The national postal operator is tendering for the short air slides at its tray stations, and I want us to bid. It's a guided pneumatic slide that hangs over the conveyor. It lifts a gripper with a mail tray by 1 in (25.4 mm), or pushes down to clamp. They'd take about 1,000 a year. Price and repairability both score, so aim for a factory cost under $120 and no tooling bill that the first year can't carry. Their fitters must be able to replace worn guides or a leaking cylinder on a bench with hand tools.

It has to lift 9 kg on 6.9 bar air and push with 196 N (44 lbf). The tender wants everything rated for 17 bar. Full load moves at 150 mm/s and tools up to 2 kg at 500 mm/s, without slamming at the ends. The load can hang 20 mm off centre while trays shove sideways at the tool face with 50 N. Even then, fully out, the tool face mustn't stray more than 0.25 mm from its true centre. Stations must be able to shorten the outward stroke on the spot. Plan for a million cycles between overhauls, in paper dust, at -10 to 50 °C.

Keep it under 1 kg and, retracted and without hose fittings, within 130 mm wide, 40 deep and 150 high. Most stations hold it with two 1/4 in bolts, 3 3/4 in (95 mm) apart across the width. Wall stations use four 1/4-20 bolts into its back, on 31.75 x 23.8 mm. Tools are swapped often and have four No. 10-32 screws on 31.75 x 19.05 mm. Both air ports are 1/8 NPT and face the front. The operator supplies the valves and flow controls.

The designer's answer:

## What the tray station asks of the slide

- **Push:** 196 N at 6.9 bar (0.69 MPa) needs 196 / 0.69 = 284 mm² of piston. A 3/4 in bore gives 285 mm².
- **Lift:** a 6.35 mm rod leaves 253 mm², so 253 x 0.69 = 175 N against 88 N of load. Half is left for friction and acceleration.
- **17 bar:** 285 x 1.7 = 485 N of push.
- **Landing:** with about 0.4 kg of moving parts, the full load brings ½ x 9.4 x 0.15² = 0.11 J. The light, fast tool brings ½ x 2.4 x 0.5² = 0.30 J, so it is the harder case.
- **Wear:** a million cycles are 51 km of travel on the guides.

## Where the guides and the cylinder go

| Choice | Option | At the brief's limits | Result |
|---|---|---|---|
| Bore | 5/8 in | 198 mm² x 0.69 = 137 N | too weak |
| | 3/4 in | 196 N | chosen |
| | 1 in | 350 N, 78% more air per stroke | unneeded |
| Guides | one shaft, 27 mm beside the rod | 196 N x 27 mm = 5.3 N m, or 146 N on each of two bushings at every push | loses |
| | a shaft on each side of the rod | thrust is central | chosen |
| Bearings | plain bushes, 0.08 mm play | 0.23 mm shift, almost no allowance for wear | loses |
| | ball bushings | 0.14 mm shift | chosen |
| Cylinder | bored in the block | block must be taller than 63.5 mm to hold the cylinder; a worn bore scraps it | loses |
| | tube and heads on tie rods | can be resealed, but adds rods, nuts and static seals | loses on cost |
| | tube rolled into round heads | replaced whole | chosen |

Rod and shafts lie in one plane, so the block is only 31.75 mm deep. The height adds up as tooling plate 9.5, gap 0.5, mounting plate 9.5, block floor 12.7 and cylinder 96.8: 129 mm. The shafts end at 131 mm.

## Holding the tool face within 0.25 mm

Each 9.525 mm shaft runs in two bushings whose centres are 36.2 mm apart. At full stroke the tool face is 58.5 mm beyond the lower centre.

- **Play:** 0.03 mm on the shaft and 0.01 mm in the housing give ±0.02 mm. At the tool face that is 0.02 x (1 + 2 x 58.5 / 36.2) = 0.085 mm.
- **Side push, 25 N a shaft:** 25 x 58.5² x 94.7 / (3 x 205,000 x 404) = 0.033 mm.
- **Load 20 mm off centre:** 0.88 N m a shaft adds 0.026 mm.

The total is 0.14 mm. The lower bushing carries 25 x (1 + 58.5 / 36.2) + 24 = 90 N, which sets the rating to buy for 51 km.

The rod bush has 0.08 mm of play, twice that of the guides, so the guides meet side loads first. The rod passes through a 7.1 mm hole in the tooling plate and finds its own centre before two nuts clamp it.

## A cylinder that drops into the block

The front head stands on the floor of a 25.4 mm pocket. Its 5/8-18 nose passes through a 15.9 mm hole, bored in one set-up with the bushing bores, and a nut holds it from below. A relief 7.2 mm high takes the 5.5 mm nut. Without a key, the cylinder can be turned until its ports face front.

The tube wall is 0.79 mm: 1.7 x 19.05 / (2 x 0.79) = 20 MPa of hoop stress. Its ends are rolled into sloping grooves, and a ridge on each head is folded over them.

## Landing without a slam

A boss on each side of the piston enters a seal in the head and shuts the main way out. The trapped air then leaves past a needle. The cushions work over about 13 mm going out and 17 mm coming back. Each cushion seal floats 0.7 mm in its groove, so incoming air lifts it and the next stroke starts freely.

The cushions need the back pressure of meter-out flow controls. I estimate that the full load lands at 70 to 110 mm/s with the needle a quarter turn open, half its setting as delivered. An uncushioned landing of the full load is estimated at 3.3 kN. The light, fast tool has 0.30 / 0.11 = 2.7 times the energy, so √2.7 x 3.3 = 5.4 kN, or 5,400 / 23.5 = 230 MPa in the rod's thread. That is close to the yield of annealed 303, and on the way back the rolled seams take the same pull. The needles therefore have to be set at low speed first, and as one may still be misset, the rod is of strain-hardened 303 and the seams must hold 5.4 kN plus 253 x 1.7 = 430 N of air, so 5.8 kN, or more if the landing measures higher. All of this is to be tested.

A split collar on each shaft shortens the outward stroke with one hex key. A polyurethane ring of 90 Shore A, 4 mm thick, is bonded under each collar for landings that miss the cushion. Of each ring, 127 mm² bears on the block, clear of the bushing bore and the tapped holes. At an estimated 20 MPa, the two give 2 x 20 x 127 / 4 = 1,270 N/mm. The light, fast tool brings 300 N mm, with 196 + 24 = 220 N still pushing behind it. The rings stop it in 0.88 mm, where ½ x 1,270 x 0.88² = 300 + 220 x 0.88, and the force reaches 1,270 x 0.88 = 1.1 kN. At 17 bar it is 1.5 kN, and 1.8 kN if the cold doubles their stiffness.

## Cut from bar at 1,000 a year

The cost aim and the limit on tooling rule out dies and castings.

| Piece | Material | Process | What that asks of the shape |
|---|---|---|---|
| Guide block | 6061-T6, anodised | milled, four set-ups | cylinder seat and bushing bores reached from the top |
| Mounting plate | 6061-T6, anodised | milled, two set-ups | screw recesses open to the edge |
| Tooling plate | mild steel S235 | milled, tool face ground | shaft seats and rod hole from one side |
| Guide shafts | hardened shaft steel | cut, faced, tapped | thread in the soft core |
| Heads | 6061-T6 | turned, cross-drilled | air ways as straight drillings |
| Piston, spacers | 6061-T6 | turned | round sections |
| Tube | 304 stainless | cut from drawn tube, honed, rolled | even wall |
| Piston rod | 303 stainless, strain-hardened | turned, threaded, ground | no shoulder above the rod diameter |
| Stop collars | 11SMnPb30 | turned, tapped, slit | one screw across the slit |
| Mounting nut | 11SMnPb30 | turned from hexagon bar | standard 15/16 in hexagon |
| Cushion needles | brass C360 | turned, slotted | taper and thread in one chucking |

The tooling plate is steel because its four threads are used at every tool change.

Bought parts are the ball bushings, retaining rings, polyurethane rings, oilers, screws, jam nuts, bronze rod bush, nitrile seals and a shipping plug for one port. Nitrile, usable from about -30 to 100 °C, suits -10 to 50 °C. The bushings have end wipers against paper dust, and an oiler feeds each pair.

## Hoses, assembly and bench repair

There are no cables. Two hoses meet the 1/8 NPT ports, 80.5 mm apart on the front. The lower one reaches its port through a window in the block.

1. Fit cushion seals and needles to the heads, and stake a ring over each needle.
2. Join rod, piston, tube, heads, rod seal and rod bush, roll both seams and test for leaks.
3. Fit bushings, spacers, rings and oilers to the block.
4. Lower in the cylinder and tighten its nut.
5. Set the upper rod nut for the gap between the plates, then fit the mounting plate.
6. Fit the tooling plate, shafts and lower rod nut, then the collars, each with its polyurethane ring already bonded on.

For repair, the tooling plate and mounting plate come off, the nut is undone and the cylinder lifts out. With the shafts drawn and the rings removed, the bushings follow.

## Check against the brief

The release of the model that follows waits for the tests and the costing below, the three conditions for the bid and the buyer's answers on the push and the walls.

- **Stroke 25.4 mm:** met, as 41.15 mm between the heads less 15.75 mm of piston.
- **Lift 9 kg at 6.9 bar:** met, with 175 N before friction against 88 N. At 4 bar the load falls to 5 kg.
- **Push 196 N at 6.9 bar:** met only as thrust on the piston. Seal friction takes some of it, so the push at the tool falls short unless the weight of slide and tool makes up for it, which is to be tested. Does the buyer count the 196 N at the tool? Then the bore must grow, unless the test shows 196 N there.
- **17 bar:** to be tested, above all at the rolled seams. The tube wall sees only 20 MPa.
- **150 and 500 mm/s without slamming:** to be tested, at full stroke and at short ones. Where a collar cuts off more than about 13 mm, the outward cushion is not reached, and smaller cuts leave only part of it. The polyurethane rings take up such landings, at an estimated 1.1 kN instead of 5.4 kN. The stop then gives (196 + 88) / 1,270 = 0.22 mm under full load.
- **Tool face within 0.25 mm:** met on nominal fits, 0.14 mm at full stroke, and with the H7 housings 0.018 mm over size, 0.14 + 0.009 x 4.23 = 0.18 mm. Wear comes on top and is to be measured in the life test.
- **Shorter stroke on the spot:** the setting is met, the holding is to be tested. Each collar's grip is estimated at 1.5 kN, against 485 + 88 = 573 N of steady load. An uncushioned landing of 3.3 to 5.4 kN would slip both. On the rings it is an estimated 1.1 to 1.8 kN, so at most 0.9 kN a collar when both are set level. One alone would take up to 1.5 kN, all that it grips, so both must be pressed onto the block before they are tightened.
- **A million cycles, dust, temperature:** to be tested, with full-load landings of up to 3.3 x 110 / 150 = 2.4 kN and with paper dust on the rod, which has no wiper.
- **Mass under 1 kg:** met on an estimate of 0.84 kg.
- **Size:** met at 114.3 x 32.7 x 131.1 mm, oilers included, against 130 x 40 x 150 mm.
- **Bolts, tool holes, ports:** met, with 6.75 mm slots 95.2 mm apart, 1/4-20 threads on 31.75 x 23.8 mm, No. 10-32 on 31.75 x 19.05 mm and both 1/8 NPT ports in front.
- **Bench repair:** met with hex keys, sockets, a spanner, circlip pliers and a pipe stub in the front port to hold the head, but a leaking cylinder is replaced whole.
- **Under $120:** not costed. Bar stock, catalogue bushings and rolled seams serve it. Piece prices, work times and the tooling, such as the seam rollers and the ring punch, have to be added up before the bid.

Weak spots that stay open. The bid must make the remedies of all but the second conditions of use:

- A hanging load falls when the air is dumped, unless the station has a pilot check valve at the front port. Every station that lifts must therefore have one, with a hand vent for repairs, opened only once the tool is propped.
- Wall stations need an opening behind the block to reach the front needle. Can the buyer's walls have one? If not, the needle must move to where the front gives access.
- The plates close to 0.5 mm with full force, and the collars close on the block, so the station must guard both before the slide runs. A guard on the slide itself would have to reach 25.4 - 9.5 = 16 mm past the retracted tool face, into the tool.
- Tool screws that pass right through the plate would hit the mounting plate. They may reach no more than 9.5 mm into the tooling plate.

design.py (build123d, millimetres) builds the pieces and their assembly, and ends with product, the parts list, where each made piece names the folder of its shop programs. Its other words: bodies: what moves as one, the first standing still; joins: how the copies of a body hold; joints: a tree, each at 0 in the pose drawn; after: joints that move first; holds_by: the pair that keeps a setting, or hand, or load; loose: taken away before the rest moves; flexible: thin and springy; stops: copies that meet at the end of a range; order: each copy with the way it comes from, and how far; show: about six seconds of the product at work; stands: false if it is held, hung or bolted down; mounted: what a wall, door or bench holds; set: formed after fitting; comes_out: pulls right out; carries: the load of its use; yearly: how many are made in a year; spec: the ratings, loads, sizes and flows of such a product; drives: what moves each axis; tools: tool points with their payload. Part 1 of 2:

FILE: design.py
"""Guided pneumatic slide: 3/4 in bore, 1 in stroke, ball bushings, air cushions and a mounting plate."""

import math
from collections import namedtuple

from build123d import *


INCH = 25.4
BELOW = (Align.CENTER, Align.CENTER, Align.MAX)
ABOVE = (Align.CENTER, Align.CENTER, Align.MIN)

# Threads: major diameter, pitch and tap drill
Thread = namedtuple("Thread", "d pitch drill")
COLLAR_THREAD = Thread(3.5, INCH / 32, 2.7)  # No. 6-32 UNC
TEN_THREAD = Thread(4.83, INCH / 32, 4.05)  # No. 10-32 UNF
NEEDLE_THREAD = Thread(2.85, INCH / 48, 2.35)  # No. 4-48 UNF
FACE_THREAD = Thread(INCH / 4, INCH / 20, 5.1)  # 1/4-20 UNC
ROD_THREAD = Thread(INCH / 4, INCH / 28, 5.45)  # 1/4-28 UNF
NOSE_THREAD = Thread(INCH * 5 / 8, INCH / 18, 14.5)  # 5/8-18 UNF
PORT_THREAD = Thread(9.85, INCH / 27, INCH * 11 / 32)  # 1/8-27 NPT, ASME B1.20.1: it tapers from 10.24 to 9.65, and is drawn plain between these

# The slide as a whole
STROKE = INCH
DEPTH = 1.25 * INCH  # of the block and the mounting plate
SHAFT_X = 27  # from the rod to each shaft
PLATE_GAP = 0.5  # between the two plates, retracted
EDGE = 0.3  # edge break and lead-in
TAP_MOUTH = 0.2  # countersink beyond a thread's major diameter
SEAL_LEAD = 30  # degrees a side, on the cone that leads a seal into its bore
COUNTERBORE, SCREW_CLEAR = INCH * 11 / 32, 5.1  # for No. 10 socket screws

# Guide block
BLOCK_W, BLOCK_H = 3 * INCH, 2.5 * INCH
POCKET_D, POCKET_FLOOR = INCH, INCH / 2
NOSE_HOLE = 15.9  # bored in one set-up with the bushing bores: it centres the cylinder between the shafts
WINDOW_W, WINDOW_Z = 23.8, INCH
RELIEF_W, RELIEF_H, RELIEF_R = 32, 7.2, 2
SOCKET_ROOM = 34.5  # round the mounting nut, for an ordinary 15/16 in socket
FACE_HOLE_X, FACE_HOLE_Z = 1.25 * INCH, 23.8  # pitches of the four face holes
FACE_SINK = 5.2
FACE_TAP = 9.5  # from the back
BUSHING_BORE = INCH * 5 / 8  # H7 housing for a 3/8 in ball bushing
RING_GROOVE_D, RING_GROOVE_W, RING_MARGIN = 16.9, 1, 1.5  # for a 5/8 in bore ring
OILER_HOLE = INCH / 4
PLATE_SCREW_Y = 11.9
PLATE_TAP, PLATE_DRILL = 10, 12.5

# Mounting plate
PLATE_L, PLATE_T = 4.5 * INCH, INCH * 3 / 8
SLOT_X, SLOT_W, SLOT_RUN = 47.6, 6.75, INCH / 2  # for 1/4 in bolts
PLATE_HOLE = INCH  # clears the rod's lock nut
SHAFT_CLEAR = 11
RECESS_DEPTH = 4.9

# Tooling plate
TOOL_T, TOOL_CORNER = INCH * 3 / 8, 0.5
TOOL_DEPTH = 30  # it runs clear of a wall that the block's face is bolted to
ROD_HOLE = 7.1  # the rod finds its own place in it before its two nuts clamp the plate
NUT_SINK_D, NUT_SINK = 17.5, 5.5  # for the lower of these nuts and a 7/16 in socket
SEAT_D, SEAT_DEPTH = 9.55, 2.2  # shaft seats
SHAFT_SCREW_SINK = 5
TOOL_HOLE_X, TOOL_HOLE_Y = 1.25 * INCH, 0.75 * INCH  # pitches of the tool face's four tapped holes

# Guide shafts and what they run in
SHAFT_D, SHAFT_L, SHAFT_CHAMFER = INCH * 3 / 8, 123.8, 0.4
SHAFT_TAP, SHAFT_DRILL = 12, 15
BUSHING_D, BUSHING_ID, BUSHING_L = BUSHING_BORE - 0.01, SHAFT_D + 0.03, INCH * 7 / 8
RING_T, RING_W, RING_LUG, RING_GAP, RING_EYE = 0.9, 1.6, 2.6, 3.6, 1.2
END_PLAY = 0.3  # of the bushings between their rings
SPACER_L = BLOCK_H - 2 * (RING_MARGIN + RING_T + BUSHING_L) - END_PLAY
SPACER_D, SPACER_ID, SPACER_WAIST, SPACER_WAIST_L, SPACER_HOLE = 15.7, 11.5, 14, 7, 3
OILER_FLANGE, OILER_FLANGE_T, OILER_L, OILER_BALL, OILER_MOUTH = 7.6, 0.6, 5.5, 4, 3.6

# Stop collars
COLLAR_D, COLLAR_T, COLLAR_BORE, COLLAR_CHAMFER = INCH * 7 / 8, 9, 9.55, 0.5
COLLAR_SCREW_X, COLLAR_SEAT_Y, COLLAR_SINK, COLLAR_CLEAR = 7.7, 4, INCH / 4, 3.9
SLIT_W, SLIT_BACK = 1.2, 7.6  # the slit runs on past the bore and leaves a hinge
STOP_RING_D, STOP_RING_BORE, STOP_RING_T = 21, 10, 4  # polyurethane, bonded under each collar for landings short of the cushion

# Socket screws: head diameter, length, key, and the grooves of the head's straight knurl
Screw = namedtuple("Screw", "thread head length key knurl")
COLLAR_SCREW = Screw(COLLAR_THREAD, 5.7, INCH * 3 / 8, INCH * 7 / 64, 0)
PLATE_SCREW = Screw(TEN_THREAD, 7.9, INCH / 2, INCH * 5 / 32, 36)  # holds the mounting plate, and the shafts to the tooling plate
KNURL_DEPTH = 0.15

# Tube and heads; lengths on a head count from its outer face toward the tube
BORE, TUBE_D, TUBE_SEEN = 0.75 * INCH, INCH * 13 / 16, 2.25 * INCH
TUBE_WALL = (TUBE_D - BORE) / 2
HEAD_D, HEAD_BODY, HEAD_CHAMFER = 21.9, 15.5, 0.6
BAND_D, BAND_END = 20.9, 18.2
BAND_START = HEAD_BODY + (HEAD_D - BAND_D) / 2
FRONT_HEAD_L, REAR_HEAD_L = 31, 24.6  # the front head reaches further into the tube, for the length of its cushion
SPIGOT_D, SPIGOT_LEAD = BORE + 0.02, 0.5  # the tube is pressed on
NOSE_L, NOSE_THREAD_L, NOSE_CHAMFER = INCH / 2, 9.5, 1
BUSH_D, BUSH_L, BUSH_SEAT, BUSH_CHAMFER = INCH * 7 / 16, INCH * 3 / 8, 10, 0.2  # the bush closes the rod seal's open gland
BUSH_PLAY = 0.08  # on the rod, as fitted: more than the guides have, so that they take the side loads
PRESS = 0.04  # on the diameter of the rod bush and the oilers, in H7 holes
ROD_CLEAR, ROD_GLAND_LEAD = 6.8, 0.2
REAR_CAVITY, REAR_END_WALL = 6.75, 2.8  # close round the rear boss, to back the cushion seal's heel
BOSS_BORE, BOSS_BORE_Z = 8.75, 13  # takes the front cushion boss
CUSHION_WALL = 1.3  # between a head's inner face and its cushion seal
BREAKAWAY_W, BREAKAWAY_DEPTH = 2, 0.5  # slot that lets air under the seated piston
RETURN_REACH, RETURN_SHORT = 2, 0.2  # the return slot runs past the cushion seal's groove on both sides, and stops short of its floor
NUT_AF, NUT_T, NUT_TURN = INCH * 15 / 16, 5.5, 11  # the mounting nut, and the angle at which it comes tight

# The seams close metal on metal, on faces that are kept free of anodising. One roller lays the tube's end on the sloping
# wall and the floor of a groove; a second folds a ridge of the head over it, as a lip that keeps it from springing back.
SEAM = 19.8  # where the tube comes into view
NOTCH_D, LIP_D, LIP_CREST, LIP_END = 19.4, 20.3, 19.2, 19.6
SEAM_START, SEAM_END, SEAM_ROOT, SEAM_SLOPE = 18.65, 20.6, 17.4, 60  # the groove; the straight tube butts on its start
SEAM_DRAW = 0.3  # so far the tube's end draws back as it is bent in
SEAM_FOOT = SEAM_END - (BORE - SEAM_ROOT) / 2 / math.tan(math.radians(SEAM_SLOPE))
SEAM_RING = SEAM_ROOT + 2 * TUBE_WALL

# Ports; depths count from the head's crown. The tap runs on into the cavity and leaves full thread to 7.9. The thread gauges
# at 0.4, so a fitting that is three turns past hand-tight ends at 7.3, short of the rod and of the rear boss.
FRONT_PORT_Z, REAR_PORT_Z, PORT_MOUTH = 9.5, 6.75, 12.6
PORT_TAP, PORT_DRILL = 9.8, 11.3

# Cushion needles. Each lies on a chord beside the cavity. Places along it (_AT) count outward from where it passes
# the cylinder's axis, with the needle shut; angles count round from the port. The outlet leads from behind the seat
# to the room beyond the fitting's end, and is drilled by way of the port's mouth.
Needle = namedtuple("Needle", "z angle outlet_angle outlet_at")
REAR_NEEDLE = Needle(REAR_PORT_Z, 45, 0, -6.9)  # its outlet runs along the port
FRONT_NEEDLE = Needle(FRONT_PORT_Z + 1, 140, 50, -5.3)  # reached through the back of the block, which a host's wall must leave open
NEEDLE_OFFSET = 6
SPOT_D = 5
SPOT_AT, GLAND_AT, GLAND_D = 7, 1.6, 3.6  # floors of the spot face and of the O-ring's bore
GLAND_LEAD = 0.35  # the cone's mouth is wider than the fitted O-ring, and has metal all round it
NEEDLE_TAP_AT, CHAMBER_AT, NEEDLE_SEAT_D = -2.8, -3.7, 1.5
SEAT_AT = CHAMBER_AT - (NEEDLE_THREAD.drill - NEEDLE_SEAT_D) / 2 / math.tan(math.radians(59))
BYPASS_D, BYPASS_R, BYPASS_AT, BYPASS_SHORT = 1.8, 7, -2.6, 0.4  # it leads from the inner face to the needle's chamber
OUTLET_D, OUTLET_L, OUTLET_PAST = 1.6, 8, 0.4
TIP_AT, CONE_AT, NEEDLE_TAPER = -5, -2.35, 9  # the taper is in degrees a side
NEEDLE_THREAD_AT, NEEDLE_RELIEF_D, NEEDLE_RELIEF_W = -2, 2.15, 1
NEEDLE_HEAD_D, NEEDLE_HEAD_AT, NEEDLE_END_AT = 3.45, 1.9, 4.6
NEEDLE_GROOVE_D, NEEDLE_GROOVE_AT, NEEDLE_GROOVE_W = 2.05, 2.3, 1.3  # for an O-ring 2 x 1
NEEDLE_SLOT_W, NEEDLE_SLOT_DEPTH = 1, 0.6
NEEDLE_OPEN, NEEDLE_RANGE = 180, 720  # degrees off the seat: as delivered, and against the staked ring
STAKE_AT = NEEDLE_END_AT + NEEDLE_THREAD.pitch * NEEDLE_RANGE / 360
STAKE_SINK, STAKE_D = 0.6, 2.7  # a ring punch sinks the spot face and closes the mouth all round, to a hole for a 2.5 blade
O_RING_BORE, O_RING_CORD = 2, 1

# Piston and rod
PISTON_L = 2 * SEAM + TUBE_SEEN - FRONT_HEAD_L - REAR_HEAD_L - STROKE  # between the faces that land on the heads
PISTON_D, PISTON_RIM_D, PISTON_RIM_L = BORE - 0.15, 18.4, 1.5
HUB_D, HUB_L = 15, 0.5  # low, to leave little dead air in the cushions
BOSS_D, BOSS_L = 8, 16.5  # front cushion boss; it stops short of a fitting in the port
SPEAR_D, SPEAR_L = 6, 20.2  # rear cushion boss
BOSS_LEAD, BOSS_LEAD_L = 0.4, 1.5  # taper that opens the cushion seals
ROD_D, ROD_PILOT, PILOT_LEAD = INCH / 4, 6.4, 0.15
ROD_SET_BACK, ROD_THREAD_L, ROD_CHAMFER = 0.5, INCH * 9 / 16, 0.6
STUD_L = 11  # the thread in the piston has the rod's full size, and runs out without a neck
DOG_D, DOG_L = ROD_D - 2 * ROD_CHAMFER, 3  # the rod's tip, which is tightened on the floor of the piston's hole
PISTON_TAP, PISTON_DRILL = 11.2, 12.7
FLATS_AF, FLATS_Z, FLATS_L = 5.5, 14.8, 4
LOCK_NUT_AF, LOCK_NUT_T = INCH * 7 / 16, 4

# Lip seals: bore, outside, height, and the width of the groove
Seal = namedtuple("Seal", "bore d h groove")
PISTON_CUP = Seal(INCH / 2, BORE, INCH / 8, 3.7)
ROD_CUP = Seal(ROD_D, INCH * 3 / 8, 2.4, 2.9)
FRONT_CUSHION = Seal(BOSS_D, 11, 2.3, 3)  # it floats in its groove as a check valve
REAR_CUSHION = Seal(SPEAR_D, 10, 2.3, 3)  # likewise
LIP_FLARE = 0.08  # of the section: so far each lip is pressed in when fitted

# Shipping plug
PLUG_FLANGE, PLUG_FLANGE_T, PLUG_BUTTON, PLUG_H = 15.2, 0.5, 9.5, 1.6
PLUG_L, PLUG_WALL = 5, 0.8  # its shank wedges on the thread's crests, and is drawn out to the plain thread

# Places that follow from the sizes
PLATE_Z = TOOL_T + PLATE_GAP
BLOCK_Z = PLATE_Z + PLATE_T
BLOCK_TOP = BLOCK_Z + BLOCK_H
COLLAR_Z = BLOCK_TOP + STOP_RING_T
FRONT_HEAD_Z = BLOCK_Z + POCKET_FLOOR
REAR_HEAD_Z = FRONT_HEAD_Z + 2 * SEAM + TUBE_SEEN
PISTON_Z = FRONT_HEAD_Z + FRONT_HEAD_L + STROKE
ROD_L = PISTON_Z + PISTON_DRILL - ROD_SET_BACK
STUD_END = ROD_L - DOG_L
SHAFT_Z = TOOL_T - SEAT_DEPTH
BUSHING_Z = BLOCK_Z + RING_MARGIN + RING_T
ROD_GLAND_Z = BUSH_SEAT - NOSE_L
CUP_GROOVES = (HUB_L + PISTON_RIM_L, PISTON_L - HUB_L - PISTON_RIM_L - PISTON_CUP.groove)
SHAFTS = [(-SHAFT_X, 0), (SHAFT_X, 0)]
SLOTS = [(-SLOT_X, 0), (SLOT_X, 0)]
PLATE_SCREWS = [(x, y) for x, _ in SHAFTS for y in (-PLATE_SCREW_Y, PLATE_SCREW_Y)]
TOOL_HOLES = [(i * TOOL_HOLE_X / 2, j * TOOL_HOLE_Y / 2) for i in (-1, 1) for j in (-1, 1)]
LOWER_HOLES = [(i * FACE_HOLE_X / 2, (BLOCK_H - FACE_HOLE_Z) / 2) for i in (-1, 1)]
UPPER_HOLES = [(x, z + FACE_HOLE_Z) for x, z in LOWER_HOLES]
OILERS = [(x, BLOCK_H / 2) for x, _ in SHAFTS]


def point_length(d, angle=118):
    """Length of a drill's point."""
    return d / 2 / math.tan(math.radians(angle / 2))


def bore(d, depth, start=0):
    """A flat-bottomed hole under each location."""
    with Locations((0, 0, -start)):
        Cylinder(d / 2, depth, align=BELOW, mode=Mode.SUBTRACT)


def drill(d, depth):
    """A blind hole that ends in the drill's point."""
    bore(d, depth)
    with Locations((0, 0, -depth)):
        Cone(0, d / 2, point_length(d), align=BELOW, mode=Mode.SUBTRACT)


def countersink(d, size=EDGE):
    """A 90 degree lead-in at the mouth of a hole."""
    Cone(d / 2 - size, d / 2 + size, 2 * size, align=BELOW, mode=Mode.SUBTRACT)


def lead_length(size):
    return size / math.tan(math.radians(SEAL_LEAD))


def seal_lead(d, size):
    """The cone that leads a seal into a bore."""
    Cone(d / 2 - size, d / 2 + size, 2 * lead_length(size), align=BELOW, mode=Mode.SUBTRACT)


def tap(thread, depth):
    """A thread at its major diameter, with its lead-in."""
    bore(thread.d, depth)
    countersink(thread.d, TAP_MOUTH)


def half_section(points):
    """The half section of a turned piece from (diameter, z) corners."""
    with BuildSketch(Plane.XZ) as section:
        with BuildLine():
            Polyline([(d / 2, z) for d, z in points], close=True)
        make_face()
    return section.sketch


def groove(d_in, d_out, z, width):
    """A square groove round the axis, from z upward."""
    revolve(half_section([(d_in, z), (d_out, z), (d_out, z + width), (d_in, z + width)]), Axis.Z, mode=Mode.SUBTRACT)


def top(z):
    return Plane.XY.offset(z)


def underside(z=0):
    return Plane((0, 0, z), x_dir=(1, 0, 0), z_dir=(0, 0, -1))


def radial(angle, r, z):
    """A plane at radius r that looks away from the axis, so many degrees round from the port."""
    way = Vector(math.sin(math.radians(angle)), -math.cos(math.radians(angle)), 0)
    return Plane(way * r + Vector(0, 0, z), x_dir=(0, 0, 1), z_dir=way)


def chord(needle, at):
    """A plane on a needle's axis that looks out along it."""
    plane = radial(needle.angle, at, needle.z)
    return Plane(plane.origin + radial(needle.angle + 90, 0, 0).z_dir * NEEDLE_OFFSET, x_dir=plane.x_dir, z_dir=plane.z_dir)


def bypass_angle(needle_angle):
    return needle_angle + 90 - math.degrees(math.asin(BYPASS_AT / BYPASS_R))


def return_slot(seal):
    """Length and depth of the slot across a cushion seal's groove."""
    return seal.d + 2 * RETURN_REACH, CUSHION_WALL + seal.groove - RETURN_SHORT


def make_guide_block():
    front = Plane.XZ.offset(DEPTH / 2)
    back = Plane((0, DEPTH / 2, 0), x_dir=(-1, 0, 0), z_dir=(0, 1, 0))
    with BuildPart() as block:
        with BuildSketch(Plane.XZ) as outline:
            Rectangle(BLOCK_W, BLOCK_H, align=(Align.CENTER, Align.MIN))
            chamfer(outline.vertices(), EDGE)
        extrude(amount=DEPTH / 2, both=True)
        with BuildSketch(front):  # window to the lower port
            with Locations((0, WINDOW_Z + BLOCK_H / 2)):
                SlotCenterToCenter(BLOCK_H, WINDOW_W, rotation=90)
        extrude(amount=-DEPTH / 2, mode=Mode.SUBTRACT)
        with BuildSketch(front):  # the upper counterbores run out into the window
            with Locations((0, UPPER_HOLES[0][1])):
                SlotCenterToCenter(FACE_HOLE_X, COUNTERBORE)
        extrude(amount=-FACE_SINK, mode=Mode.SUBTRACT)
        faces = block.faces().sort_by(Axis.Y)
        chamfer(faces[0].edges() + faces[-1].edges(), EDGE)
        with Locations(back):
            with Locations((0, WINDOW_Z)):  # opening to the front cushion needle
                bore(WINDOW_W, DEPTH / 2)
                countersink(WINDOW_W)
            with Locations(*LOWER_HOLES, *UPPER_HOLES):  # pass a No. 10 screw from the front, or take a 1/4-20 from behind
                bore(FACE_THREAD.drill, DEPTH)
                tap(FACE_THREAD, FACE_TAP)
        with Locations(front):
            with Locations(*LOWER_HOLES):
                bore(COUNTERBORE, FACE_SINK)
                countersink(COUNTERBORE, TAP_MOUTH)
            with Locations(*OILERS):
                bore(OILER_HOLE, DEPTH / 2)
                countersink(OILER_HOLE)
        with Locations(top(BLOCK_H)):  # cylinder pocket and bushing bores
            bore(POCKET_D, BLOCK_H - POCKET_FLOOR)
            countersink(POCKET_D)
            bore(NOSE_HOLE, BLOCK_H)
            with Locations(*SHAFTS):
                bore(BUSHING_BORE, BLOCK_H)
        with Locations(top(POCKET_FLOOR)):
            countersink(NOSE_HOLE)
        with Locations(top(BLOCK_H), underside()):  # both ends take a ring and the mounting plate
            with Locations(*SHAFTS):
                countersink(BUSHING_BORE)
                bore(RING_GROOVE_D, RING_GROOVE_W, RING_MARGIN)
            with Locations(*PLATE_SCREWS):
                drill(TEN_THREAD.drill, PLATE_DRILL)
                tap(TEN_THREAD, PLATE_TAP)
        with BuildSketch(Plane.XZ):  # relief for the mounting nut
            RectangleRounded(RELIEF_W, 2 * RELIEF_H, RELIEF_R)
        extrude(amount=DEPTH, both=True, mode=Mode.SUBTRACT)
        with BuildSketch(Plane.XZ) as room:  # for the socket that tightens it
            Rectangle(SOCKET_ROOM / 2, RELIEF_H, align=(Align.MIN, Align.MIN))
            fillet(room.vertices().group_by(Axis.Y)[-1].sort_by(Axis.X)[-1], RELIEF_R)
        revolve(axis=Axis.Z, mode=Mode.SUBTRACT)
    return block.part


def make_mounting_plate():
    with BuildPart() as plate:
        Box(PLATE_L, DEPTH, PLATE_T, align=ABOVE)
        with BuildSketch():
            with Locations(*SLOTS):
                SlotCenterToCenter(SLOT_RUN, SLOT_W, rotation=90)
            Circle(PLATE_HOLE / 2)
            with Locations(*SHAFTS):
                Circle(SHAFT_CLEAR / 2)
        extrude(amount=PLATE_T, mode=Mode.SUBTRACT)
        faces = plate.faces().sort_by(Axis.Z)
        chamfer(faces[0].edges() + faces[-1].edges(), EDGE)
        with BuildSketch():  # recesses for the screw heads, open to the edge
            with Locations(*[(x, y + math.copysign(COUNTERBORE / 2, y)) for x, y in PLATE_SCREWS]):
                SlotCenterToCenter(COUNTERBORE, COUNTERBORE, rotation=90)
        extrude(amount=RECESS_DEPTH, mode=Mode.SUBTRACT)
        with Locations(top(PLATE_T)), Locations(*PLATE_SCREWS):
            bore(SCREW_CLEAR, PLATE_T)
            countersink(SCREW_CLEAR)
    return plate.part


def make_tooling_plate():
    with BuildPart() as plate:
        with BuildSketch() as outline:
            Rectangle(BLOCK_W, TOOL_DEPTH)
            chamfer(outline.vertices(), TOOL_CORNER)
        extrude(amount=TOOL_T)
        faces = plate.faces().sort_by(Axis.Z)
        chamfer(faces[0].edges() + faces[-1].edges(), EDGE)
        with Locations(top(TOOL_T)):
            bore(ROD_HOLE, TOOL_T)
            countersink(ROD_HOLE)
            with Locations(*TOOL_HOLES):
                tap(TEN_THREAD, TOOL_T)
            with Locations(*SHAFTS):
                bore(SEAT_D, SEAT_DEPTH)
                countersink(SEAT_D)
                bore(SCREW_CLEAR, TOOL_T)
        with Locations(underside()):
            bore(NUT_SINK_D, NUT_SINK)
            countersink(NUT_SINK_D)
            with Locations(*TOOL_HOLES):
                countersink(TEN_THREAD.d, TAP_MOUTH)
            with Locations(*SHAFTS):
                bore(COUNTERBORE, SHAFT_SCREW_SINK)
                countersink(COUNTERBORE)
    return plate.part


def make_guide_shaft():
    with BuildPart() as shaft:
        Cylinder(SHAFT_D / 2, SHAFT_L, align=ABOVE)
        chamfer(shaft.edges().filter_by(GeomType.CIRCLE), SHAFT_CHAMFER)
        with Locations(underside()):
            drill(TEN_THREAD.drill, SHAFT_DRILL)
            tap(TEN_THREAD, SHAFT_TAP)
    return shaft.part


def make_bushing_spacer():
    with BuildPart() as spacer:
        with BuildSketch():
            Circle(SPACER_D / 2)
            Circle(SPACER_ID / 2, mode=Mode.SUBTRACT)
        extrude(amount=SPACER_L)
        chamfer(spacer.edges().filter_by(GeomType.CIRCLE).group_by(SortBy.RADIUS)[-1], EDGE)
        groove(SPACER_WAIST, SPACER_D, (SPACER_L - SPACER_WAIST_L) / 2, SPACER_WAIST_L)  # leads the oil round to the hole
        with Locations(radial(0, SPACER_D / 2, SPACER_L / 2)):
            bore(SPACER_HOLE, SPACER_D / 2)
    return spacer.part


def make_stop_collar():
    with BuildPart() as collar:
        Cylinder(COLLAR_D / 2, COLLAR_T, align=ABOVE)
        chamfer(collar.edges().filter_by(GeomType.CIRCLE), COLLAR_CHAMFER)
        with Locations(top(COLLAR_T), underside()):
            bore(COLLAR_BORE, COLLAR_T / 2)
            countersink(COLLAR_BORE)
        with Locations(Plane.XZ.offset(COLLAR_D / 2)), Locations((COLLAR_SCREW_X, COLLAR_T / 2)):
            bore(COLLAR_SINK, COLLAR_D / 2 - COLLAR_SEAT_Y)
            bore(COLLAR_CLEAR, COLLAR_D / 2)
            bore(COLLAR_THREAD.d, COLLAR_D)
        with Locations((-SLIT_BACK, 0, 0)):
            Box(COLLAR_D, SLIT_W, COLLAR_T, align=(Align.MIN, Align.CENTER, Align.MIN), mode=Mode.SUBTRACT)
    return collar.part


def make_tube():
    """Both ends as they are rolled into the heads, with an even wall; z = 0 is the lower seam."""
    lag = TUBE_WALL * math.tan(math.radians(SEAM_SLOPE / 2))  # of the outer corners behind the inner ones
    tip = SEAM_START + SEAM_DRAW
    end = [(d, z - SEAM) for d, z in ((BORE, SEAM_END), (SEAM_ROOT, SEAM_FOOT), (SEAM_ROOT, tip), (SEAM_RING, tip), (SEAM_RING, SEAM_FOOT - lag), (TUBE_D, SEAM_END - lag))]
    with BuildPart() as tube:
        revolve(half_section(end + [(d, TUBE_SEEN - z) for d, z in reversed(end)]), Axis.Z)
        fillet(tube.edges().filter_by(GeomType.CIRCLE).group_by(SortBy.RADIUS)[-1], TUBE_WALL)
    return tube.part


def make_tube_blank():
    """The straight tube before rolling: longer by what its ends draw back."""
    end = SEAM - SEAM_START
    with BuildPart() as tube:
        with BuildSketch(top(-end)):
            Circle(TUBE_D / 2)
            Circle(BORE / 2, mode=Mode.SUBTRACT)
        extrude(amount=TUBE_SEEN + 2 * end)
    return tube.part


def head_outline(length, rolled):
    """A head from its outer face to its inner face: with its lip after rolling, or as turned, with the ridge that becomes the lip."""
    lip = [(NOTCH_D, BAND_END), (LIP_D, LIP_CREST), (LIP_D, LIP_END), (SEAM_RING, LIP_END), (SEAM_RING, SEAM_START)]
    ridge = [(HEAD_D, BAND_END), (HEAD_D, SEAM_START)]
    return [(0, 0), (HEAD_D - 2 * HEAD_CHAMFER, 0), (HEAD_D, HEAD_CHAMFER), (HEAD_D, HEAD_BODY), (BAND_D, BAND_START), (BAND_D, BAND_END),
            *(lip if rolled else ridge),
            (SEAM_ROOT, SEAM_START), (SEAM_ROOT, SEAM_FOOT), (SPIGOT_D, SEAM_END),
            (SPIGOT_D, length - 2 * SPIGOT_LEAD), (SPIGOT_D - 2 * SPIGOT_LEAD, length), (0, length)]


def air_ways(length, port_z, cavity, floor, seal, needle):
    """Cuts a head's cavity, cushion seal groove and port, and the way past the needle."""
    with Locations(top(length)):
        bore(cavity, length - floor)
        countersink(cavity)
        bore(seal.d, seal.groove, CUSHION_WALL)
    with Locations(radial(0, HEAD_D / 2, port_z)):
        drill(PORT_THREAD.drill, PORT_DRILL)
        bore(PORT_THREAD.d, PORT_TAP)
        countersink(PORT_THREAD.d, (PORT_MOUTH - PORT_THREAD.d) / 2)
    with Locations(chord(needle, HEAD_D / 2)):
        bore(SPOT_D, HEAD_D / 2 - SPOT_AT)
    with Locations(chord(needle, SPOT_AT)):
        bore(GLAND_D, SPOT_AT - GLAND_AT)
        seal_lead(GLAND_D, GLAND_LEAD)
        bore(NEEDLE_THREAD.d, SPOT_AT - NEEDLE_TAP_AT)
        drill(NEEDLE_THREAD.drill, SPOT_AT - CHAMBER_AT)
        drill(NEEDLE_SEAT_D, SPOT_AT - needle.outlet_at)
    with Locations(chord(needle, needle.outlet_at).origin), Locations(radial(needle.outlet_angle, OUTLET_L, 0)):
        drill(OUTLET_D, OUTLET_L + OUTLET_PAST)
    with Locations(top(length)), PolarLocations(BYPASS_R, 1, bypass_angle(needle.angle) - 90):
        drill(BYPASS_D, length - needle.z - BYPASS_SHORT)
        Box(2 * BYPASS_R, BREAKAWAY_W, BREAKAWAY_DEPTH, align=BELOW, mode=Mode.SUBTRACT)
    slot_l, slot_depth = return_slot(seal)
    with BuildSketch(top(length)) as slot:  # trapped air seats the seal's heel on the groove's floor; incoming air lifts it and passes round it here
        SlotOverall(slot_l, BREAKAWAY_W, rotation=bypass_angle(needle.angle) - 90)
    extrude(slot.sketch, amount=-slot_depth, mode=Mode.SUBTRACT)


def stake(needle):
    """The full ring that is staked over the needle, from the metal round the mouth of its bore."""
    with Locations(chord(needle, SPOT_AT)):
        Cylinder(GLAND_D / 2 + GLAND_LEAD / 2, SPOT_AT - STAKE_AT, align=BELOW)
        bore(SPOT_D, STAKE_SINK)
        bore(STAKE_D, SPOT_AT - STAKE_AT)


def make_front_head(rolled=True):
    with BuildPart() as head:
        revolve(half_section(head_outline(FRONT_HEAD_L, rolled)), Axis.Z)
        Cylinder(NOSE_THREAD.d / 2, NOSE_L, align=BELOW)
        chamfer(head.faces().sort_by(Axis.Z)[0].edges(), NOSE_CHAMFER)
        with Locations(underside(-NOSE_L)):
            bore(BUSH_D, BUSH_SEAT)
            countersink(BUSH_D)
            bore(ROD_CLEAR, NOSE_L + FRONT_HEAD_L)
        with Locations(underside(ROD_GLAND_Z)):  # the rod seal's gland, open toward the nose
            bore(ROD_CUP.d, ROD_CUP.groove)
            seal_lead(ROD_CUP.d, ROD_GLAND_LEAD)
        air_ways(FRONT_HEAD_L, FRONT_PORT_Z, BOSS_BORE, BOSS_BORE_Z, FRONT_CUSHION, FRONT_NEEDLE)
        if rolled:
            stake(FRONT_NEEDLE)
    return head.part


def make_rear_head(rolled=True):
    with BuildPart() as head:
        revolve(half_section(head_outline(REAR_HEAD_L, rolled)), Axis.Z)
        air_ways(REAR_HEAD_L, REAR_PORT_Z, REAR_CAVITY, REAR_END_WALL, REAR_CUSHION, REAR_NEEDLE)
        if rolled:
            stake(REAR_NEEDLE)
    return head.part


def piston_end(boss_d, boss_l):
    """One end of the piston, from its boss's tip to its seal groove; z = 0 is the face that lands on the head."""
    return [(boss_d - 2 * BOSS_LEAD, -boss_l), (boss_d, BOSS_LEAD_L - boss_l), (boss_d, 0), (HUB_D - 2 * EDGE, 0), (HUB_D, EDGE), (HUB_D, HUB_L),
            (PISTON_RIM_D - 2 * EDGE, HUB_L), (PISTON_RIM_D, HUB_L + EDGE), (PISTON_RIM_D, CUP_GROOVES[0]), (PISTON_D, CUP_GROOVES[0] + PISTON_CUP.groove / 2)]


def make_piston():
    rear = [(d, PISTON_L - z) for d, z in reversed(piston_end(SPEAR_D, SPEAR_L))]
    with BuildPart() as piston:
        revolve(half_section([(0, -BOSS_L), *piston_end(BOSS_D, BOSS_L), *rear, (0, PISTON_L + SPEAR_L)]), Axis.Z)
        for z in CUP_GROOVES:
            groove(PISTON_CUP.bore, BORE, z, PISTON_CUP.groove)
        with Locations(underside(-BOSS_L)):
            bore(ROD_PILOT, BOSS_L)
            countersink(ROD_PILOT, PILOT_LEAD)
        with Locations(underside()):
            bore(ROD_THREAD.drill, PISTON_DRILL)
            bore(ROD_THREAD.d, PISTON_TAP)
    return piston.part


def make_piston_rod():
    with BuildPart() as rod:
        Cylinder(ROD_D / 2, STUD_END, align=ABOVE)
        chamfer(rod.edges().filter_by(GeomType.CIRCLE), ROD_CHAMFER)
        with Locations(top(STUD_END)):
            Cylinder(DOG_D / 2, DOG_L, align=ABOVE)
        chamfer(rod.faces().sort_by(Axis.Z)[-1].edges(), EDGE)
        with Locations(radial(0, FLATS_AF / 2, FLATS_Z), radial(180, FLATS_AF / 2, FLATS_Z)):  # wrench flats
            Box(FLATS_L, ROD_D, ROD_D, align=(Align.MIN, Align.CENTER, Align.MIN), mode=Mode.SUBTRACT)
    return rod.part


def needle_outline():
    """The needle from its tip to its slotted end."""
    taper = lambda at: (NEEDLE_SEAT_D + 2 * (at - SEAT_AT) * math.tan(math.radians(NEEDLE_TAPER)), at)
    return [taper(TIP_AT), taper(CONE_AT), (NEEDLE_THREAD.d, NEEDLE_THREAD_AT), (NEEDLE_THREAD.d, NEEDLE_HEAD_AT),
            (NEEDLE_HEAD_D, NEEDLE_HEAD_AT), (NEEDLE_HEAD_D, NEEDLE_END_AT)]


def make_cushion_needle():
    with BuildPart() as needle:
        revolve(half_section([(0, TIP_AT), *needle_outline(), (0, NEEDLE_END_AT)]), Axis.Z)
        groove(NEEDLE_RELIEF_D, GLAND_D, NEEDLE_HEAD_AT - NEEDLE_RELIEF_W, NEEDLE_RELIEF_W)
        groove(NEEDLE_GROOVE_D, GLAND_D, NEEDLE_GROOVE_AT, NEEDLE_GROOVE_W)
        with Locations(top(NEEDLE_END_AT)):
            Box(GLAND_D, NEEDLE_SLOT_W, NEEDLE_SLOT_DEPTH, align=BELOW, mode=Mode.SUBTRACT)
    return needle.part


def nut_chamfer(across_flats):
    """The 30 degree cone on a nut, from its face to past its corners."""
    face, past = 0.97 * across_flats, 1.2 * across_flats
    return [(face, 0), (past, (past - face) / 2 * math.tan(math.radians(30)))]


def make_nut(thread, across_flats, t):
    cone = nut_chamfer(across_flats)
    with BuildPart() as nut:
        with BuildSketch():
            RegularPolygon(across_flats / 2, 6, major_radius=False)
        extrude(amount=t)
        revolve(half_section([(thread.d, 0), *cone, *[(d, t - z) for d, z in reversed(cone)], (thread.d, t)]), Axis.Z, mode=Mode.INTERSECT)
        with Locations(top(t), underside()):
            countersink(thread.d, TAP_MOUTH)
    return nut.part


def make_mounting_nut():
    """Thinner than a stock jam nut, to lie within the block's relief; its four turns strip at over 10 kN."""
    return make_nut(NOSE_THREAD, NUT_AF, NUT_T)


# Bought pieces


def make_ball_bushing():
    with BuildPart() as bushing:
        Cylinder(BUSHING_D / 2, BUSHING_L, align=ABOVE)
        chamfer(bushing.edges().filter_by(GeomType.CIRCLE), EDGE)
        with Locations(top(BUSHING_L), underside()):
            bore(BUSHING_ID, BUSHING_L / 2)
            bore(SPACER_ID + 1, 2 * EDGE)  # the end wipers lie inside the shell
    return bushing.part


def make_retaining_ring():
    outer = RING_GROOVE_D / 2
    eyes = [(side * (RING_GAP + RING_LUG) / 2, 0.8 * RING_LUG - outer) for side in (-1, 1)]
    with BuildPart() as ring:
        with BuildSketch():
            Circle(outer)
            with Locations((0, -0.2 * RING_W)):
                Circle(outer - 0.8 * RING_W, mode=Mode.SUBTRACT)
            Rectangle(RING_GAP + RING_LUG / 2, RING_GROOVE_D, align=(Align.CENTER, Align.MAX), mode=Mode.SUBTRACT)
            with Locations(*eyes):
                Circle(RING_LUG / 2)
                Circle(RING_EYE / 2, mode=Mode.SUBTRACT)
        extrude(amount=RING_T)
    return ring.part


def make_oiler():
    with BuildPart() as oiler:
        Cylinder((OILER_HOLE + PRESS) / 2, OILER_L, align=BELOW)
        chamfer(oiler.faces().sort_by(Axis.Z)[0].edges(), EDGE)
        Cylinder(OILER_FLANGE / 2, OILER_FLANGE_T, align=ABOVE)
        with Locations(top(OILER_FLANGE_T)):
            bore(OILER_MOUTH, OILER_BALL / 2)
        with Locations(underside(-OILER_L)):  # the oil's way out, behind the sprung ball
            bore(OILER_MOUTH, OILER_L / 3)
        with Locations((0, 0, OILER_FLANGE_T + EDGE - OILER_BALL / 2)):
            Sphere(OILER_BALL / 2)
    return oiler.part


def make_socket_screw(screw):
    d = screw.thread.d
    with BuildPart() as part:
        Cylinder(screw.head / 2, d, align=ABOVE)
        Cylinder(d / 2, screw.length, align=BELOW)
        ends = part.faces().sort_by(Axis.Z)
        chamfer(ends[0].edges() + ends[-1].edges(), 0.1 * d)
        if screw.knurl:
            with BuildSketch():
                with PolarLocations(screw.head / 2, screw.knurl, 180 / screw.knurl):
                    RegularPolygon(KNURL_DEPTH, 4)
            extrude(amount=d, mode=Mode.SUBTRACT)
        with BuildSketch(top(d)):
            RegularPolygon(screw.key / 2, 6, major_radius=False, rotation=30)
        extrude(amount=-0.6 * d, mode=Mode.SUBTRACT)
    return part.part


def make_rod_bush():
    with BuildPart() as bush:
        with BuildSketch():
            Circle((BUSH_D + PRESS) / 2)
            Circle((ROD_D + BUSH_PLAY) / 2, mode=Mode.SUBTRACT)
        extrude(amount=BUSH_L)
        chamfer(bush.edges().filter_by(GeomType.CIRCLE), BUSH_CHAMFER)
    return bush.part


def make_lip_seal(seal):
    """A U-cup with its lips at their free size: the heel lies on z = 0 and the lips open toward +z."""
    inner = [(0.44, 0.5), (0.25, 1), (0.05, 1), (-LIP_FLARE, 0.88), (-LIP_FLARE, 0.7), (0.04, 0.4), (0.06, 0)]
    corners = inner + [(1 - u, v) for u, v in reversed(inner)]
    with BuildPart() as cup:
        revolve(half_section([(seal.bore + u * (seal.d - seal.bore), v * seal.h) for u, v in corners]), Axis.Z)
    return cup.part


def make_o_ring():
    with BuildPart() as ring:
        Torus((O_RING_BORE + O_RING_CORD) / 2, O_RING_CORD / 2)
    return ring.part


def make_stop_ring():
    with BuildPart() as ring:
        with BuildSketch():
            Circle(STOP_RING_D / 2)
            Circle(STOP_RING_BORE / 2, mode=Mode.SUBTRACT)
        extrude(amount=STOP_RING_T)
    return ring.part


def make_shipping_plug():
    shank = PORT_THREAD.d
    with BuildPart() as plug:
        revolve(half_section([(0, 0), (shank - 2 * PLUG_WALL, 0), (shank - 2 * PLUG_WALL, -PLUG_L), (shank - PLUG_WALL, -PLUG_L), (shank, PLUG_WALL - PLUG_L), (shank, 0),
                              (PLUG_FLANGE, 0), (PLUG_FLANGE, PLUG_FLANGE_T), (PLUG_BUTTON + 1, PLUG_H - PLUG_FLANGE_T), (PLUG_BUTTON, PLUG_H), (0, PLUG_H)]), Axis.Z)
    return plug.part

# Frames of the assembly
FRONT_HEAD = Location((0, 0, FRONT_HEAD_Z))
REAR_HEAD = Location((0, 0, REAR_HEAD_Z), (0, 180, 0))
FLIP = Location((0, 0, 0), (180, 0, 0))
TO_FRONT = Location((0, 0, 0), (90, 0, 0))
NEEDLE_LIFT = NEEDLE_THREAD.pitch * NEEDLE_OPEN / 360
NEEDLES = [FRONT_HEAD * chord(FRONT_NEEDLE, NEEDLE_LIFT).location, REAR_HEAD * chord(REAR_NEEDLE, NEEDLE_LIFT).location]
COLLAR_SCREWS = [(x + COLLAR_SCREW_X, -COLLAR_SEAT_Y, COLLAR_Z + COLLAR_T / 2) for x, _ in SHAFTS]
PLUG_AT = (0, -HEAD_D / 2, FRONT_HEAD_Z + FRONT_PORT_Z)

if __name__ == "__main__":
    shaft, bushing, spacer, ring = make_guide_shaft(), make_ball_bushing(), make_bushing_spacer(), make_retaining_ring()
    oiler, collar, stop_ring, needle, o_ring, cup = make_oiler(), make_stop_collar(), make_stop_ring(), make_cushion_needle(), make_o_ring(), make_lip_seal(PISTON_CUP)
    plate_screw, collar_screw, lock_nut = make_socket_screw(PLATE_SCREW), make_socket_screw(COLLAR_SCREW), make_nut(ROD_THREAD, LOCK_NUT_AF, LOCK_NUT_T)
    assembly = Compound(children=[
        Location((0, 0, BLOCK_Z)) * make_guide_block(),  # Guide block-1
        Location((0, 0, PLATE_Z)) * make_mounting_plate(),  # Mounting plate-1
        *[Location((x, y, PLATE_Z + RECESS_DEPTH)) * FLIP * plate_screw for x, y in PLATE_SCREWS],  # Plate screw
        *[Location((x, y, z)) * bushing for z in (BUSHING_Z, BUSHING_Z + BUSHING_L + SPACER_L) for x, y in SHAFTS],  # Ball bushing
        *[Location((x, y, BUSHING_Z + BUSHING_L)) * spacer for x, y in SHAFTS],  # Bushing spacer
        *[Location((x, y, z)) * ring for z in (BLOCK_Z + RING_MARGIN, BLOCK_TOP - RING_MARGIN - RING_T) for x, y in SHAFTS],  # Retaining ring
        *[Location((x, -DEPTH / 2, BLOCK_Z + z)) * TO_FRONT * oiler for x, z in OILERS],  # Oiler
        FRONT_HEAD * make_front_head(),  # Front head-1
        FRONT_HEAD * Location((0, 0, SEAM)) * make_tube(),  # Tube-1
        REAR_HEAD * make_rear_head(),  # Rear head-1
        Location((0, 0, BLOCK_Z + RELIEF_H - NUT_T), (0, 0, NUT_TURN)) * make_mounting_nut(),  # Mounting nut-1
        FRONT_HEAD * Location((0, 0, ROD_GLAND_Z - BUSH_L)) * make_rod_bush(),  # Rod bush-1
        FRONT_HEAD * Location((0, 0, ROD_GLAND_Z)) * make_lip_seal(ROD_CUP),  # Rod seal-1
        FRONT_HEAD * Location((0, 0, FRONT_HEAD_L - CUSHION_WALL - FRONT_CUSHION.groove)) * make_lip_seal(FRONT_CUSHION),  # Front cushion seal-1
        REAR_HEAD * Location((0, 0, REAR_HEAD_L - CUSHION_WALL - REAR_CUSHION.groove)) * make_lip_seal(REAR_CUSHION),  # Rear cushion seal-1
        *[place * needle for place in NEEDLES],  # Cushion needle
        *[place * Location((0, 0, NEEDLE_GROOVE_AT + NEEDLE_GROOVE_W / 2)) * o_ring for place in NEEDLES],  # Needle O-ring
        Location(PLUG_AT) * TO_FRONT * make_shipping_plug(),  # Shipping plug-1
        Location((0, 0, PISTON_Z)) * make_piston(),  # Piston-1
        Location((0, 0, PISTON_Z + CUP_GROOVES[0] + PISTON_CUP.groove)) * FLIP * cup,  # Piston seal-1
        Location((0, 0, PISTON_Z + CUP_GROOVES[1])) * cup,  # Piston seal-2
        Location((0, 0, ROD_SET_BACK)) * make_piston_rod(),  # Piston rod-1
        *[Location((0, 0, z)) * lock_nut for z in (TOOL_T, NUT_SINK - LOCK_NUT_T)],  # Lock nut
        Location((0, 0, 0)) * make_tooling_plate(),  # Tooling plate-1
        *[Location((x, y, SHAFT_Z)) * shaft for x, y in SHAFTS],  # Guide shaft
        *[Location((x, y, SHAFT_SCREW_SINK)) * FLIP * plate_screw for x, y in SHAFTS],  # Plate screw
        *[Location((x, y, COLLAR_Z)) * collar for x, y in SHAFTS],  # Stop collar
        *[Location((x, y, BLOCK_TOP)) * stop_ring for x, y in SHAFTS],  # Stop ring
        *[Location(at) * TO_FRONT * collar_screw for at in COLLAR_SCREWS],  # Collar screw
    ])


def threaded(thread, male, start, end):
    return {"male": male, "d": thread.d, "pitch": round(thread.pitch, 3), "from": list(start), "to": list(end)}


def head_threads(port_z, needle):
    return [threaded(PORT_THREAD, False, (0, -HEAD_D / 2, port_z), (0, PORT_TAP - HEAD_D / 2, port_z)),
            threaded(NEEDLE_THREAD, False, chord(needle, GLAND_AT).origin, chord(needle, NEEDLE_TAP_AT).origin)]


def bought_screw(name, screw):
    return {"bought": f"socket head cap screw {name}, ASME B18.3", "material": "alloy steel", "finish": "blackened steel",
            "threads": [threaded(screw.thread, True, (0, 0, 0), (0, 0, -screw.length))]}


def bought_seal(name):
    return {"bought": f"{name}, nitrile NBR 70", "material": "rubber NBR", "finish": "black rubber"}


def outward(place):
    return list(Plane(place).z_dir)


def copies(name, count):
    return [f"{name}-{k + 1}" for k in range(count)]


UP, DOWN, FRONT = [0, 0, 1], [0, 0, -1], [0, -1, 0]
SIDES, ENDS = ("left", "right"), ("front", "rear")
SHAFT_SCREWS = ["Plate screw-5", "Plate screw-6"]
WORKING_BAR, RATED_BAR = 6.9, 17
THRUST, PEAK_THRUST = (int(math.pi / 4 * BORE ** 2 * bar / 10) for bar in (WORKING_BAR, RATED_BAR))  # newtons, extending
PAYLOAD_KG = 9  # half of the force that retracts it at the working pressure
COLLAR_LIFT = STROKE + 0.6  # a collar is set just clear of the full stroke
COLLARS_SET = {f"{side} collar": COLLAR_LIFT for side in SIDES}
COLLAR_SLACK = 180  # degrees that free a collar

# Supply: filtered air at 4 to 7 bar, 17 bar at most, from the host machine's 5/2 valve and dump valve. The payload holds
# at 6.9 bar and goes with the pressure (5 kg at 4 bar). The host has a meter-out flow control at each port, whose
# back pressure charges the cushions, and a pilot check valve at the front port if the load hangs.
# The rear port extends the slide and the front port retracts it. There is no electric part, so there are no cables.
# The plates close on each other, and the collars on the block, with full force: the host machine guards them.
product = {
    "name": "Guided pneumatic slide, 3/4 in bore, 1 in stroke",
    "yearly": 1000,
    "pieces": {
        "Guide block": {"folder": "guide_block", "material": "aluminium 6061-T6", "finish": "#211f24 anodised",
                        "threads": [threaded(TEN_THREAD, False, (x, y, z), (x, y, abs(z - PLATE_TAP))) for x, y in PLATE_SCREWS for z in (0, BLOCK_H)]},
        "Mounting plate": {"folder": "mounting_plate", "material": "aluminium 6061-T6", "finish": "#211f24 anodised"},
        "Tooling plate": {"folder": "tooling_plate", "material": "mild steel S235", "finish": "#3b3a33 blackened steel",
                          "threads": [threaded(TEN_THREAD, False, (x, y, 0), (x, y, TOOL_T)) for x, y in TOOL_HOLES]},
        "Guide shaft": {"folder": "guide_shaft", "material": "hardened shaft steel", "finish": "ground steel",
                        "threads": [threaded(TEN_THREAD, False, (0, 0, 0), (0, 0, SHAFT_TAP))]},
        "Bushing spacer": {"folder": "bushing_spacer", "material": "aluminium 6061-T6", "finish": "aluminium"},
        "Stop collar": {"folder": "stop_collar", "material": "free-cutting steel 11SMnPb30", "finish": "blackened steel",
                        "threads": [threaded(COLLAR_THREAD, False, (COLLAR_SCREW_X, SLIT_W / 2, COLLAR_T / 2), (COLLAR_SCREW_X, COLLAR_SCREW_X, COLLAR_T / 2))]},
        "Tube": {"folder": "tube", "material": "stainless steel 304", "finish": "stainless steel", "set": True},
        "Front head": {"folder": "front_head", "material": "aluminium 6061-T6", "finish": "aluminium", "set": True,
                       "threads": [threaded(NOSE_THREAD, True, (0, 0, -NOSE_L), (0, 0, NOSE_THREAD_L - NOSE_L)), *head_threads(FRONT_PORT_Z, FRONT_NEEDLE)]},
        "Rear head": {"folder": "rear_head", "material": "aluminium 6061-T6", "finish": "aluminium", "set": True,
                      "threads": head_threads(REAR_PORT_Z, REAR_NEEDLE)},
        "Piston": {"folder": "piston", "material": "aluminium 6061-T6", "finish": "aluminium",
                   "threads": [threaded(ROD_THREAD, False, (0, 0, 0), (0, 0, PISTON_TAP))]},
        "Piston rod": {"folder": "piston_rod", "material": "stainless steel 303, strain-hardened", "finish": "stainless steel",
                       "threads": [threaded(ROD_THREAD, True, (0, 0, 0), (0, 0, ROD_THREAD_L)), threaded(ROD_THREAD, True, (0, 0, STUD_END), (0, 0, STUD_END - STUD_L))]},
        "Cushion needle": {"folder": "cushion_needle", "material": "brass C360", "finish": "brass",
                           "threads": [threaded(NEEDLE_THREAD, True, (0, 0, NEEDLE_THREAD_AT), (0, 0, NEEDLE_HEAD_AT - NEEDLE_RELIEF_W))]},
        "Mounting nut": {"folder": "mounting_nut", "material": "free-cutting steel 11SMnPb30", "finish": "zinc steel",
                         "threads": [threaded(NOSE_THREAD, False, (0, 0, 0), (0, 0, NUT_T))]},
        "Ball bushing": {"bought": "linear ball bush 3/8 x 5/8 x 7/8 in", "material": "bearing steel", "finish": "ground steel", "grams": 17},
        "Retaining ring": {"bought": "bore circlip 5/8 in, ASME B18.27, groove 16.9 x 1", "material": "spring steel", "finish": "blackened spring steel", "flexible": True},
        "Oiler": {"bought": "drive-in ball oiler for a 1/4 in hole", "material": "steel", "finish": "zinc steel", "grams": 1},
        "Lock nut": {"bought": "hexagon jam nut 1/4-28 UNF", "material": "steel", "finish": "zinc steel",
                     "threads": [threaded(ROD_THREAD, False, (0, 0, 0), (0, 0, LOCK_NUT_T))]},
        "Rod bush": {"bought": "sintered bronze bush 1/4 x 7/16 x 3/8 in", "material": "sintered bronze", "finish": "bronze"},
        "Plate screw": bought_screw("No. 10-32 x 1/2 in", PLATE_SCREW),
        "Collar screw": bought_screw("No. 6-32 x 3/8 in", COLLAR_SCREW),
        "Stop ring": {"bought": f"polyurethane ring {STOP_RING_BORE} x {STOP_RING_D} x {STOP_RING_T}, 90 Shore A", "material": "rubber PU", "finish": "black rubber"},
        "Piston seal": bought_seal("U-cup piston seal 1/2 x 3/4 x 1/8 in"),
        "Rod seal": bought_seal("U-cup rod seal 1/4 x 3/8 x 3/32 in"),
        "Front cushion seal": bought_seal("U-cup cushion seal 8 x 11 x 2.3"),
        "Rear cushion seal": bought_seal("U-cup cushion seal 6 x 10 x 2.3"),
        "Needle O-ring": {"bought": f"ORING {O_RING_BORE}x{O_RING_CORD}", "material": "rubber NBR"},
        "Shipping plug": {"bought": "push-in button plug for 1/8 NPT", "material": "LDPE", "finish": "#c81e1e plastic"},
    },
    "bodies": {
        "frame": ["Guide block-1"],
        "slide": ["Tooling plate-1", "Piston rod-1", "Piston-1", *copies("Lock nut", 2), *copies("Piston seal", 2), *copies("Guide shaft", 2), *SHAFT_SCREWS],
        **{f"{side} collar": [f"Stop collar-{k}", f"Stop ring-{k}"] for k, side in enumerate(SIDES, 1)},
        **{f"{side} collar screw": [f"Collar screw-{k}"] for k, side in enumerate(SIDES, 1)},
        **{f"{end} needle": [f"Cushion needle-{k}", f"Needle O-ring-{k}"] for k, end in enumerate(ENDS, 1)},
        "plug": ["Shipping plug-1"],
    },
    "joins": [
        ["Tube-1", "Front head-1", "crimp"],
        ["Tube-1", "Rear head-1", "crimp"],
        ["Rod bush-1", "Front head-1", "press"],
        ["Piston rod-1", "Piston-1", "glue"],  # threaded, and bonded with anaerobic sealant
        *[[f"Stop ring-{k}", f"Stop collar-{k}", "glue"] for k in (1, 2)],
        *[[name, "Guide block-1", "press"] for name in copies("Oiler", 2)],
    ],
    "joints": [
        {"name": "stroke", "type": "slide", "on": "frame", "moves": "slide", "at": [0, 0, PISTON_Z], "axis": DOWN, "range": [0, STROKE], "after": COLLARS_SET},
        *[{"name": f"{side} collar", "type": "slide", "on": "slide", "moves": f"{side} collar", "at": [x, y, BLOCK_TOP], "axis": UP,
           "range": [0, SHAFT_Z + SHAFT_L - BLOCK_TOP + 1], "comes_out": True, "after": {f"{side} collar screw": COLLAR_SLACK},
           "holds_by": [f"Stop collar-{k}", f"Guide shaft-{k}"]} for k, (side, (x, y)) in enumerate(zip(SIDES, SHAFTS), 1)],
        *[{"name": f"{side} collar screw", "type": "screw", "on": f"{side} collar", "moves": f"{side} collar screw", "at": list(at), "axis": FRONT,
           "pitch": COLLAR_THREAD.pitch, "range": [0, 360 * COLLAR_SCREW.length / COLLAR_THREAD.pitch], "comes_out": True} for side, at in zip(SIDES, COLLAR_SCREWS)],
        *[{"name": f"{end} cushion", "type": "screw", "on": "frame", "moves": f"{end} needle", "at": list(place.position), "axis": outward(place),
           "pitch": NEEDLE_THREAD.pitch, "range": [-NEEDLE_OPEN, NEEDLE_RANGE - NEEDLE_OPEN],
           "holds_by": [f"Needle O-ring-{k}", f"{end.title()} head-1"]} for k, (end, place) in enumerate(zip(ENDS, NEEDLES), 1)],
        {"name": "plug", "type": "slide", "on": "frame", "moves": "plug", "at": list(PLUG_AT), "axis": FRONT, "range": [0, 30], "loose": True},
    ],
    "stops": [
        {"joint": "stroke", "at": 0, "between": ["Piston-1", "Rear head-1"]},
        {"joint": "stroke", "at": STROKE, "between": ["Piston-1", "Front head-1"]},
        *[{"joint": f"{side} collar", "at": 0, "between": [f"Stop ring-{k}", "Guide block-1"]} for k, side in enumerate(SIDES, 1)],
        *[{"joint": f"{side} collar screw", "at": 0, "between": [f"Collar screw-{k}", f"Stop collar-{k}"]} for k, side in enumerate(SIDES, 1)],
        *[{"joint": f"{end} cushion", "at": at - NEEDLE_OPEN, "between": [f"Cushion needle-{k}", f"{end.title()} head-1"]}
          for k, end in enumerate(ENDS, 1) for at in (0, NEEDLE_RANGE)],  # the seat, and the staked ring
    ],
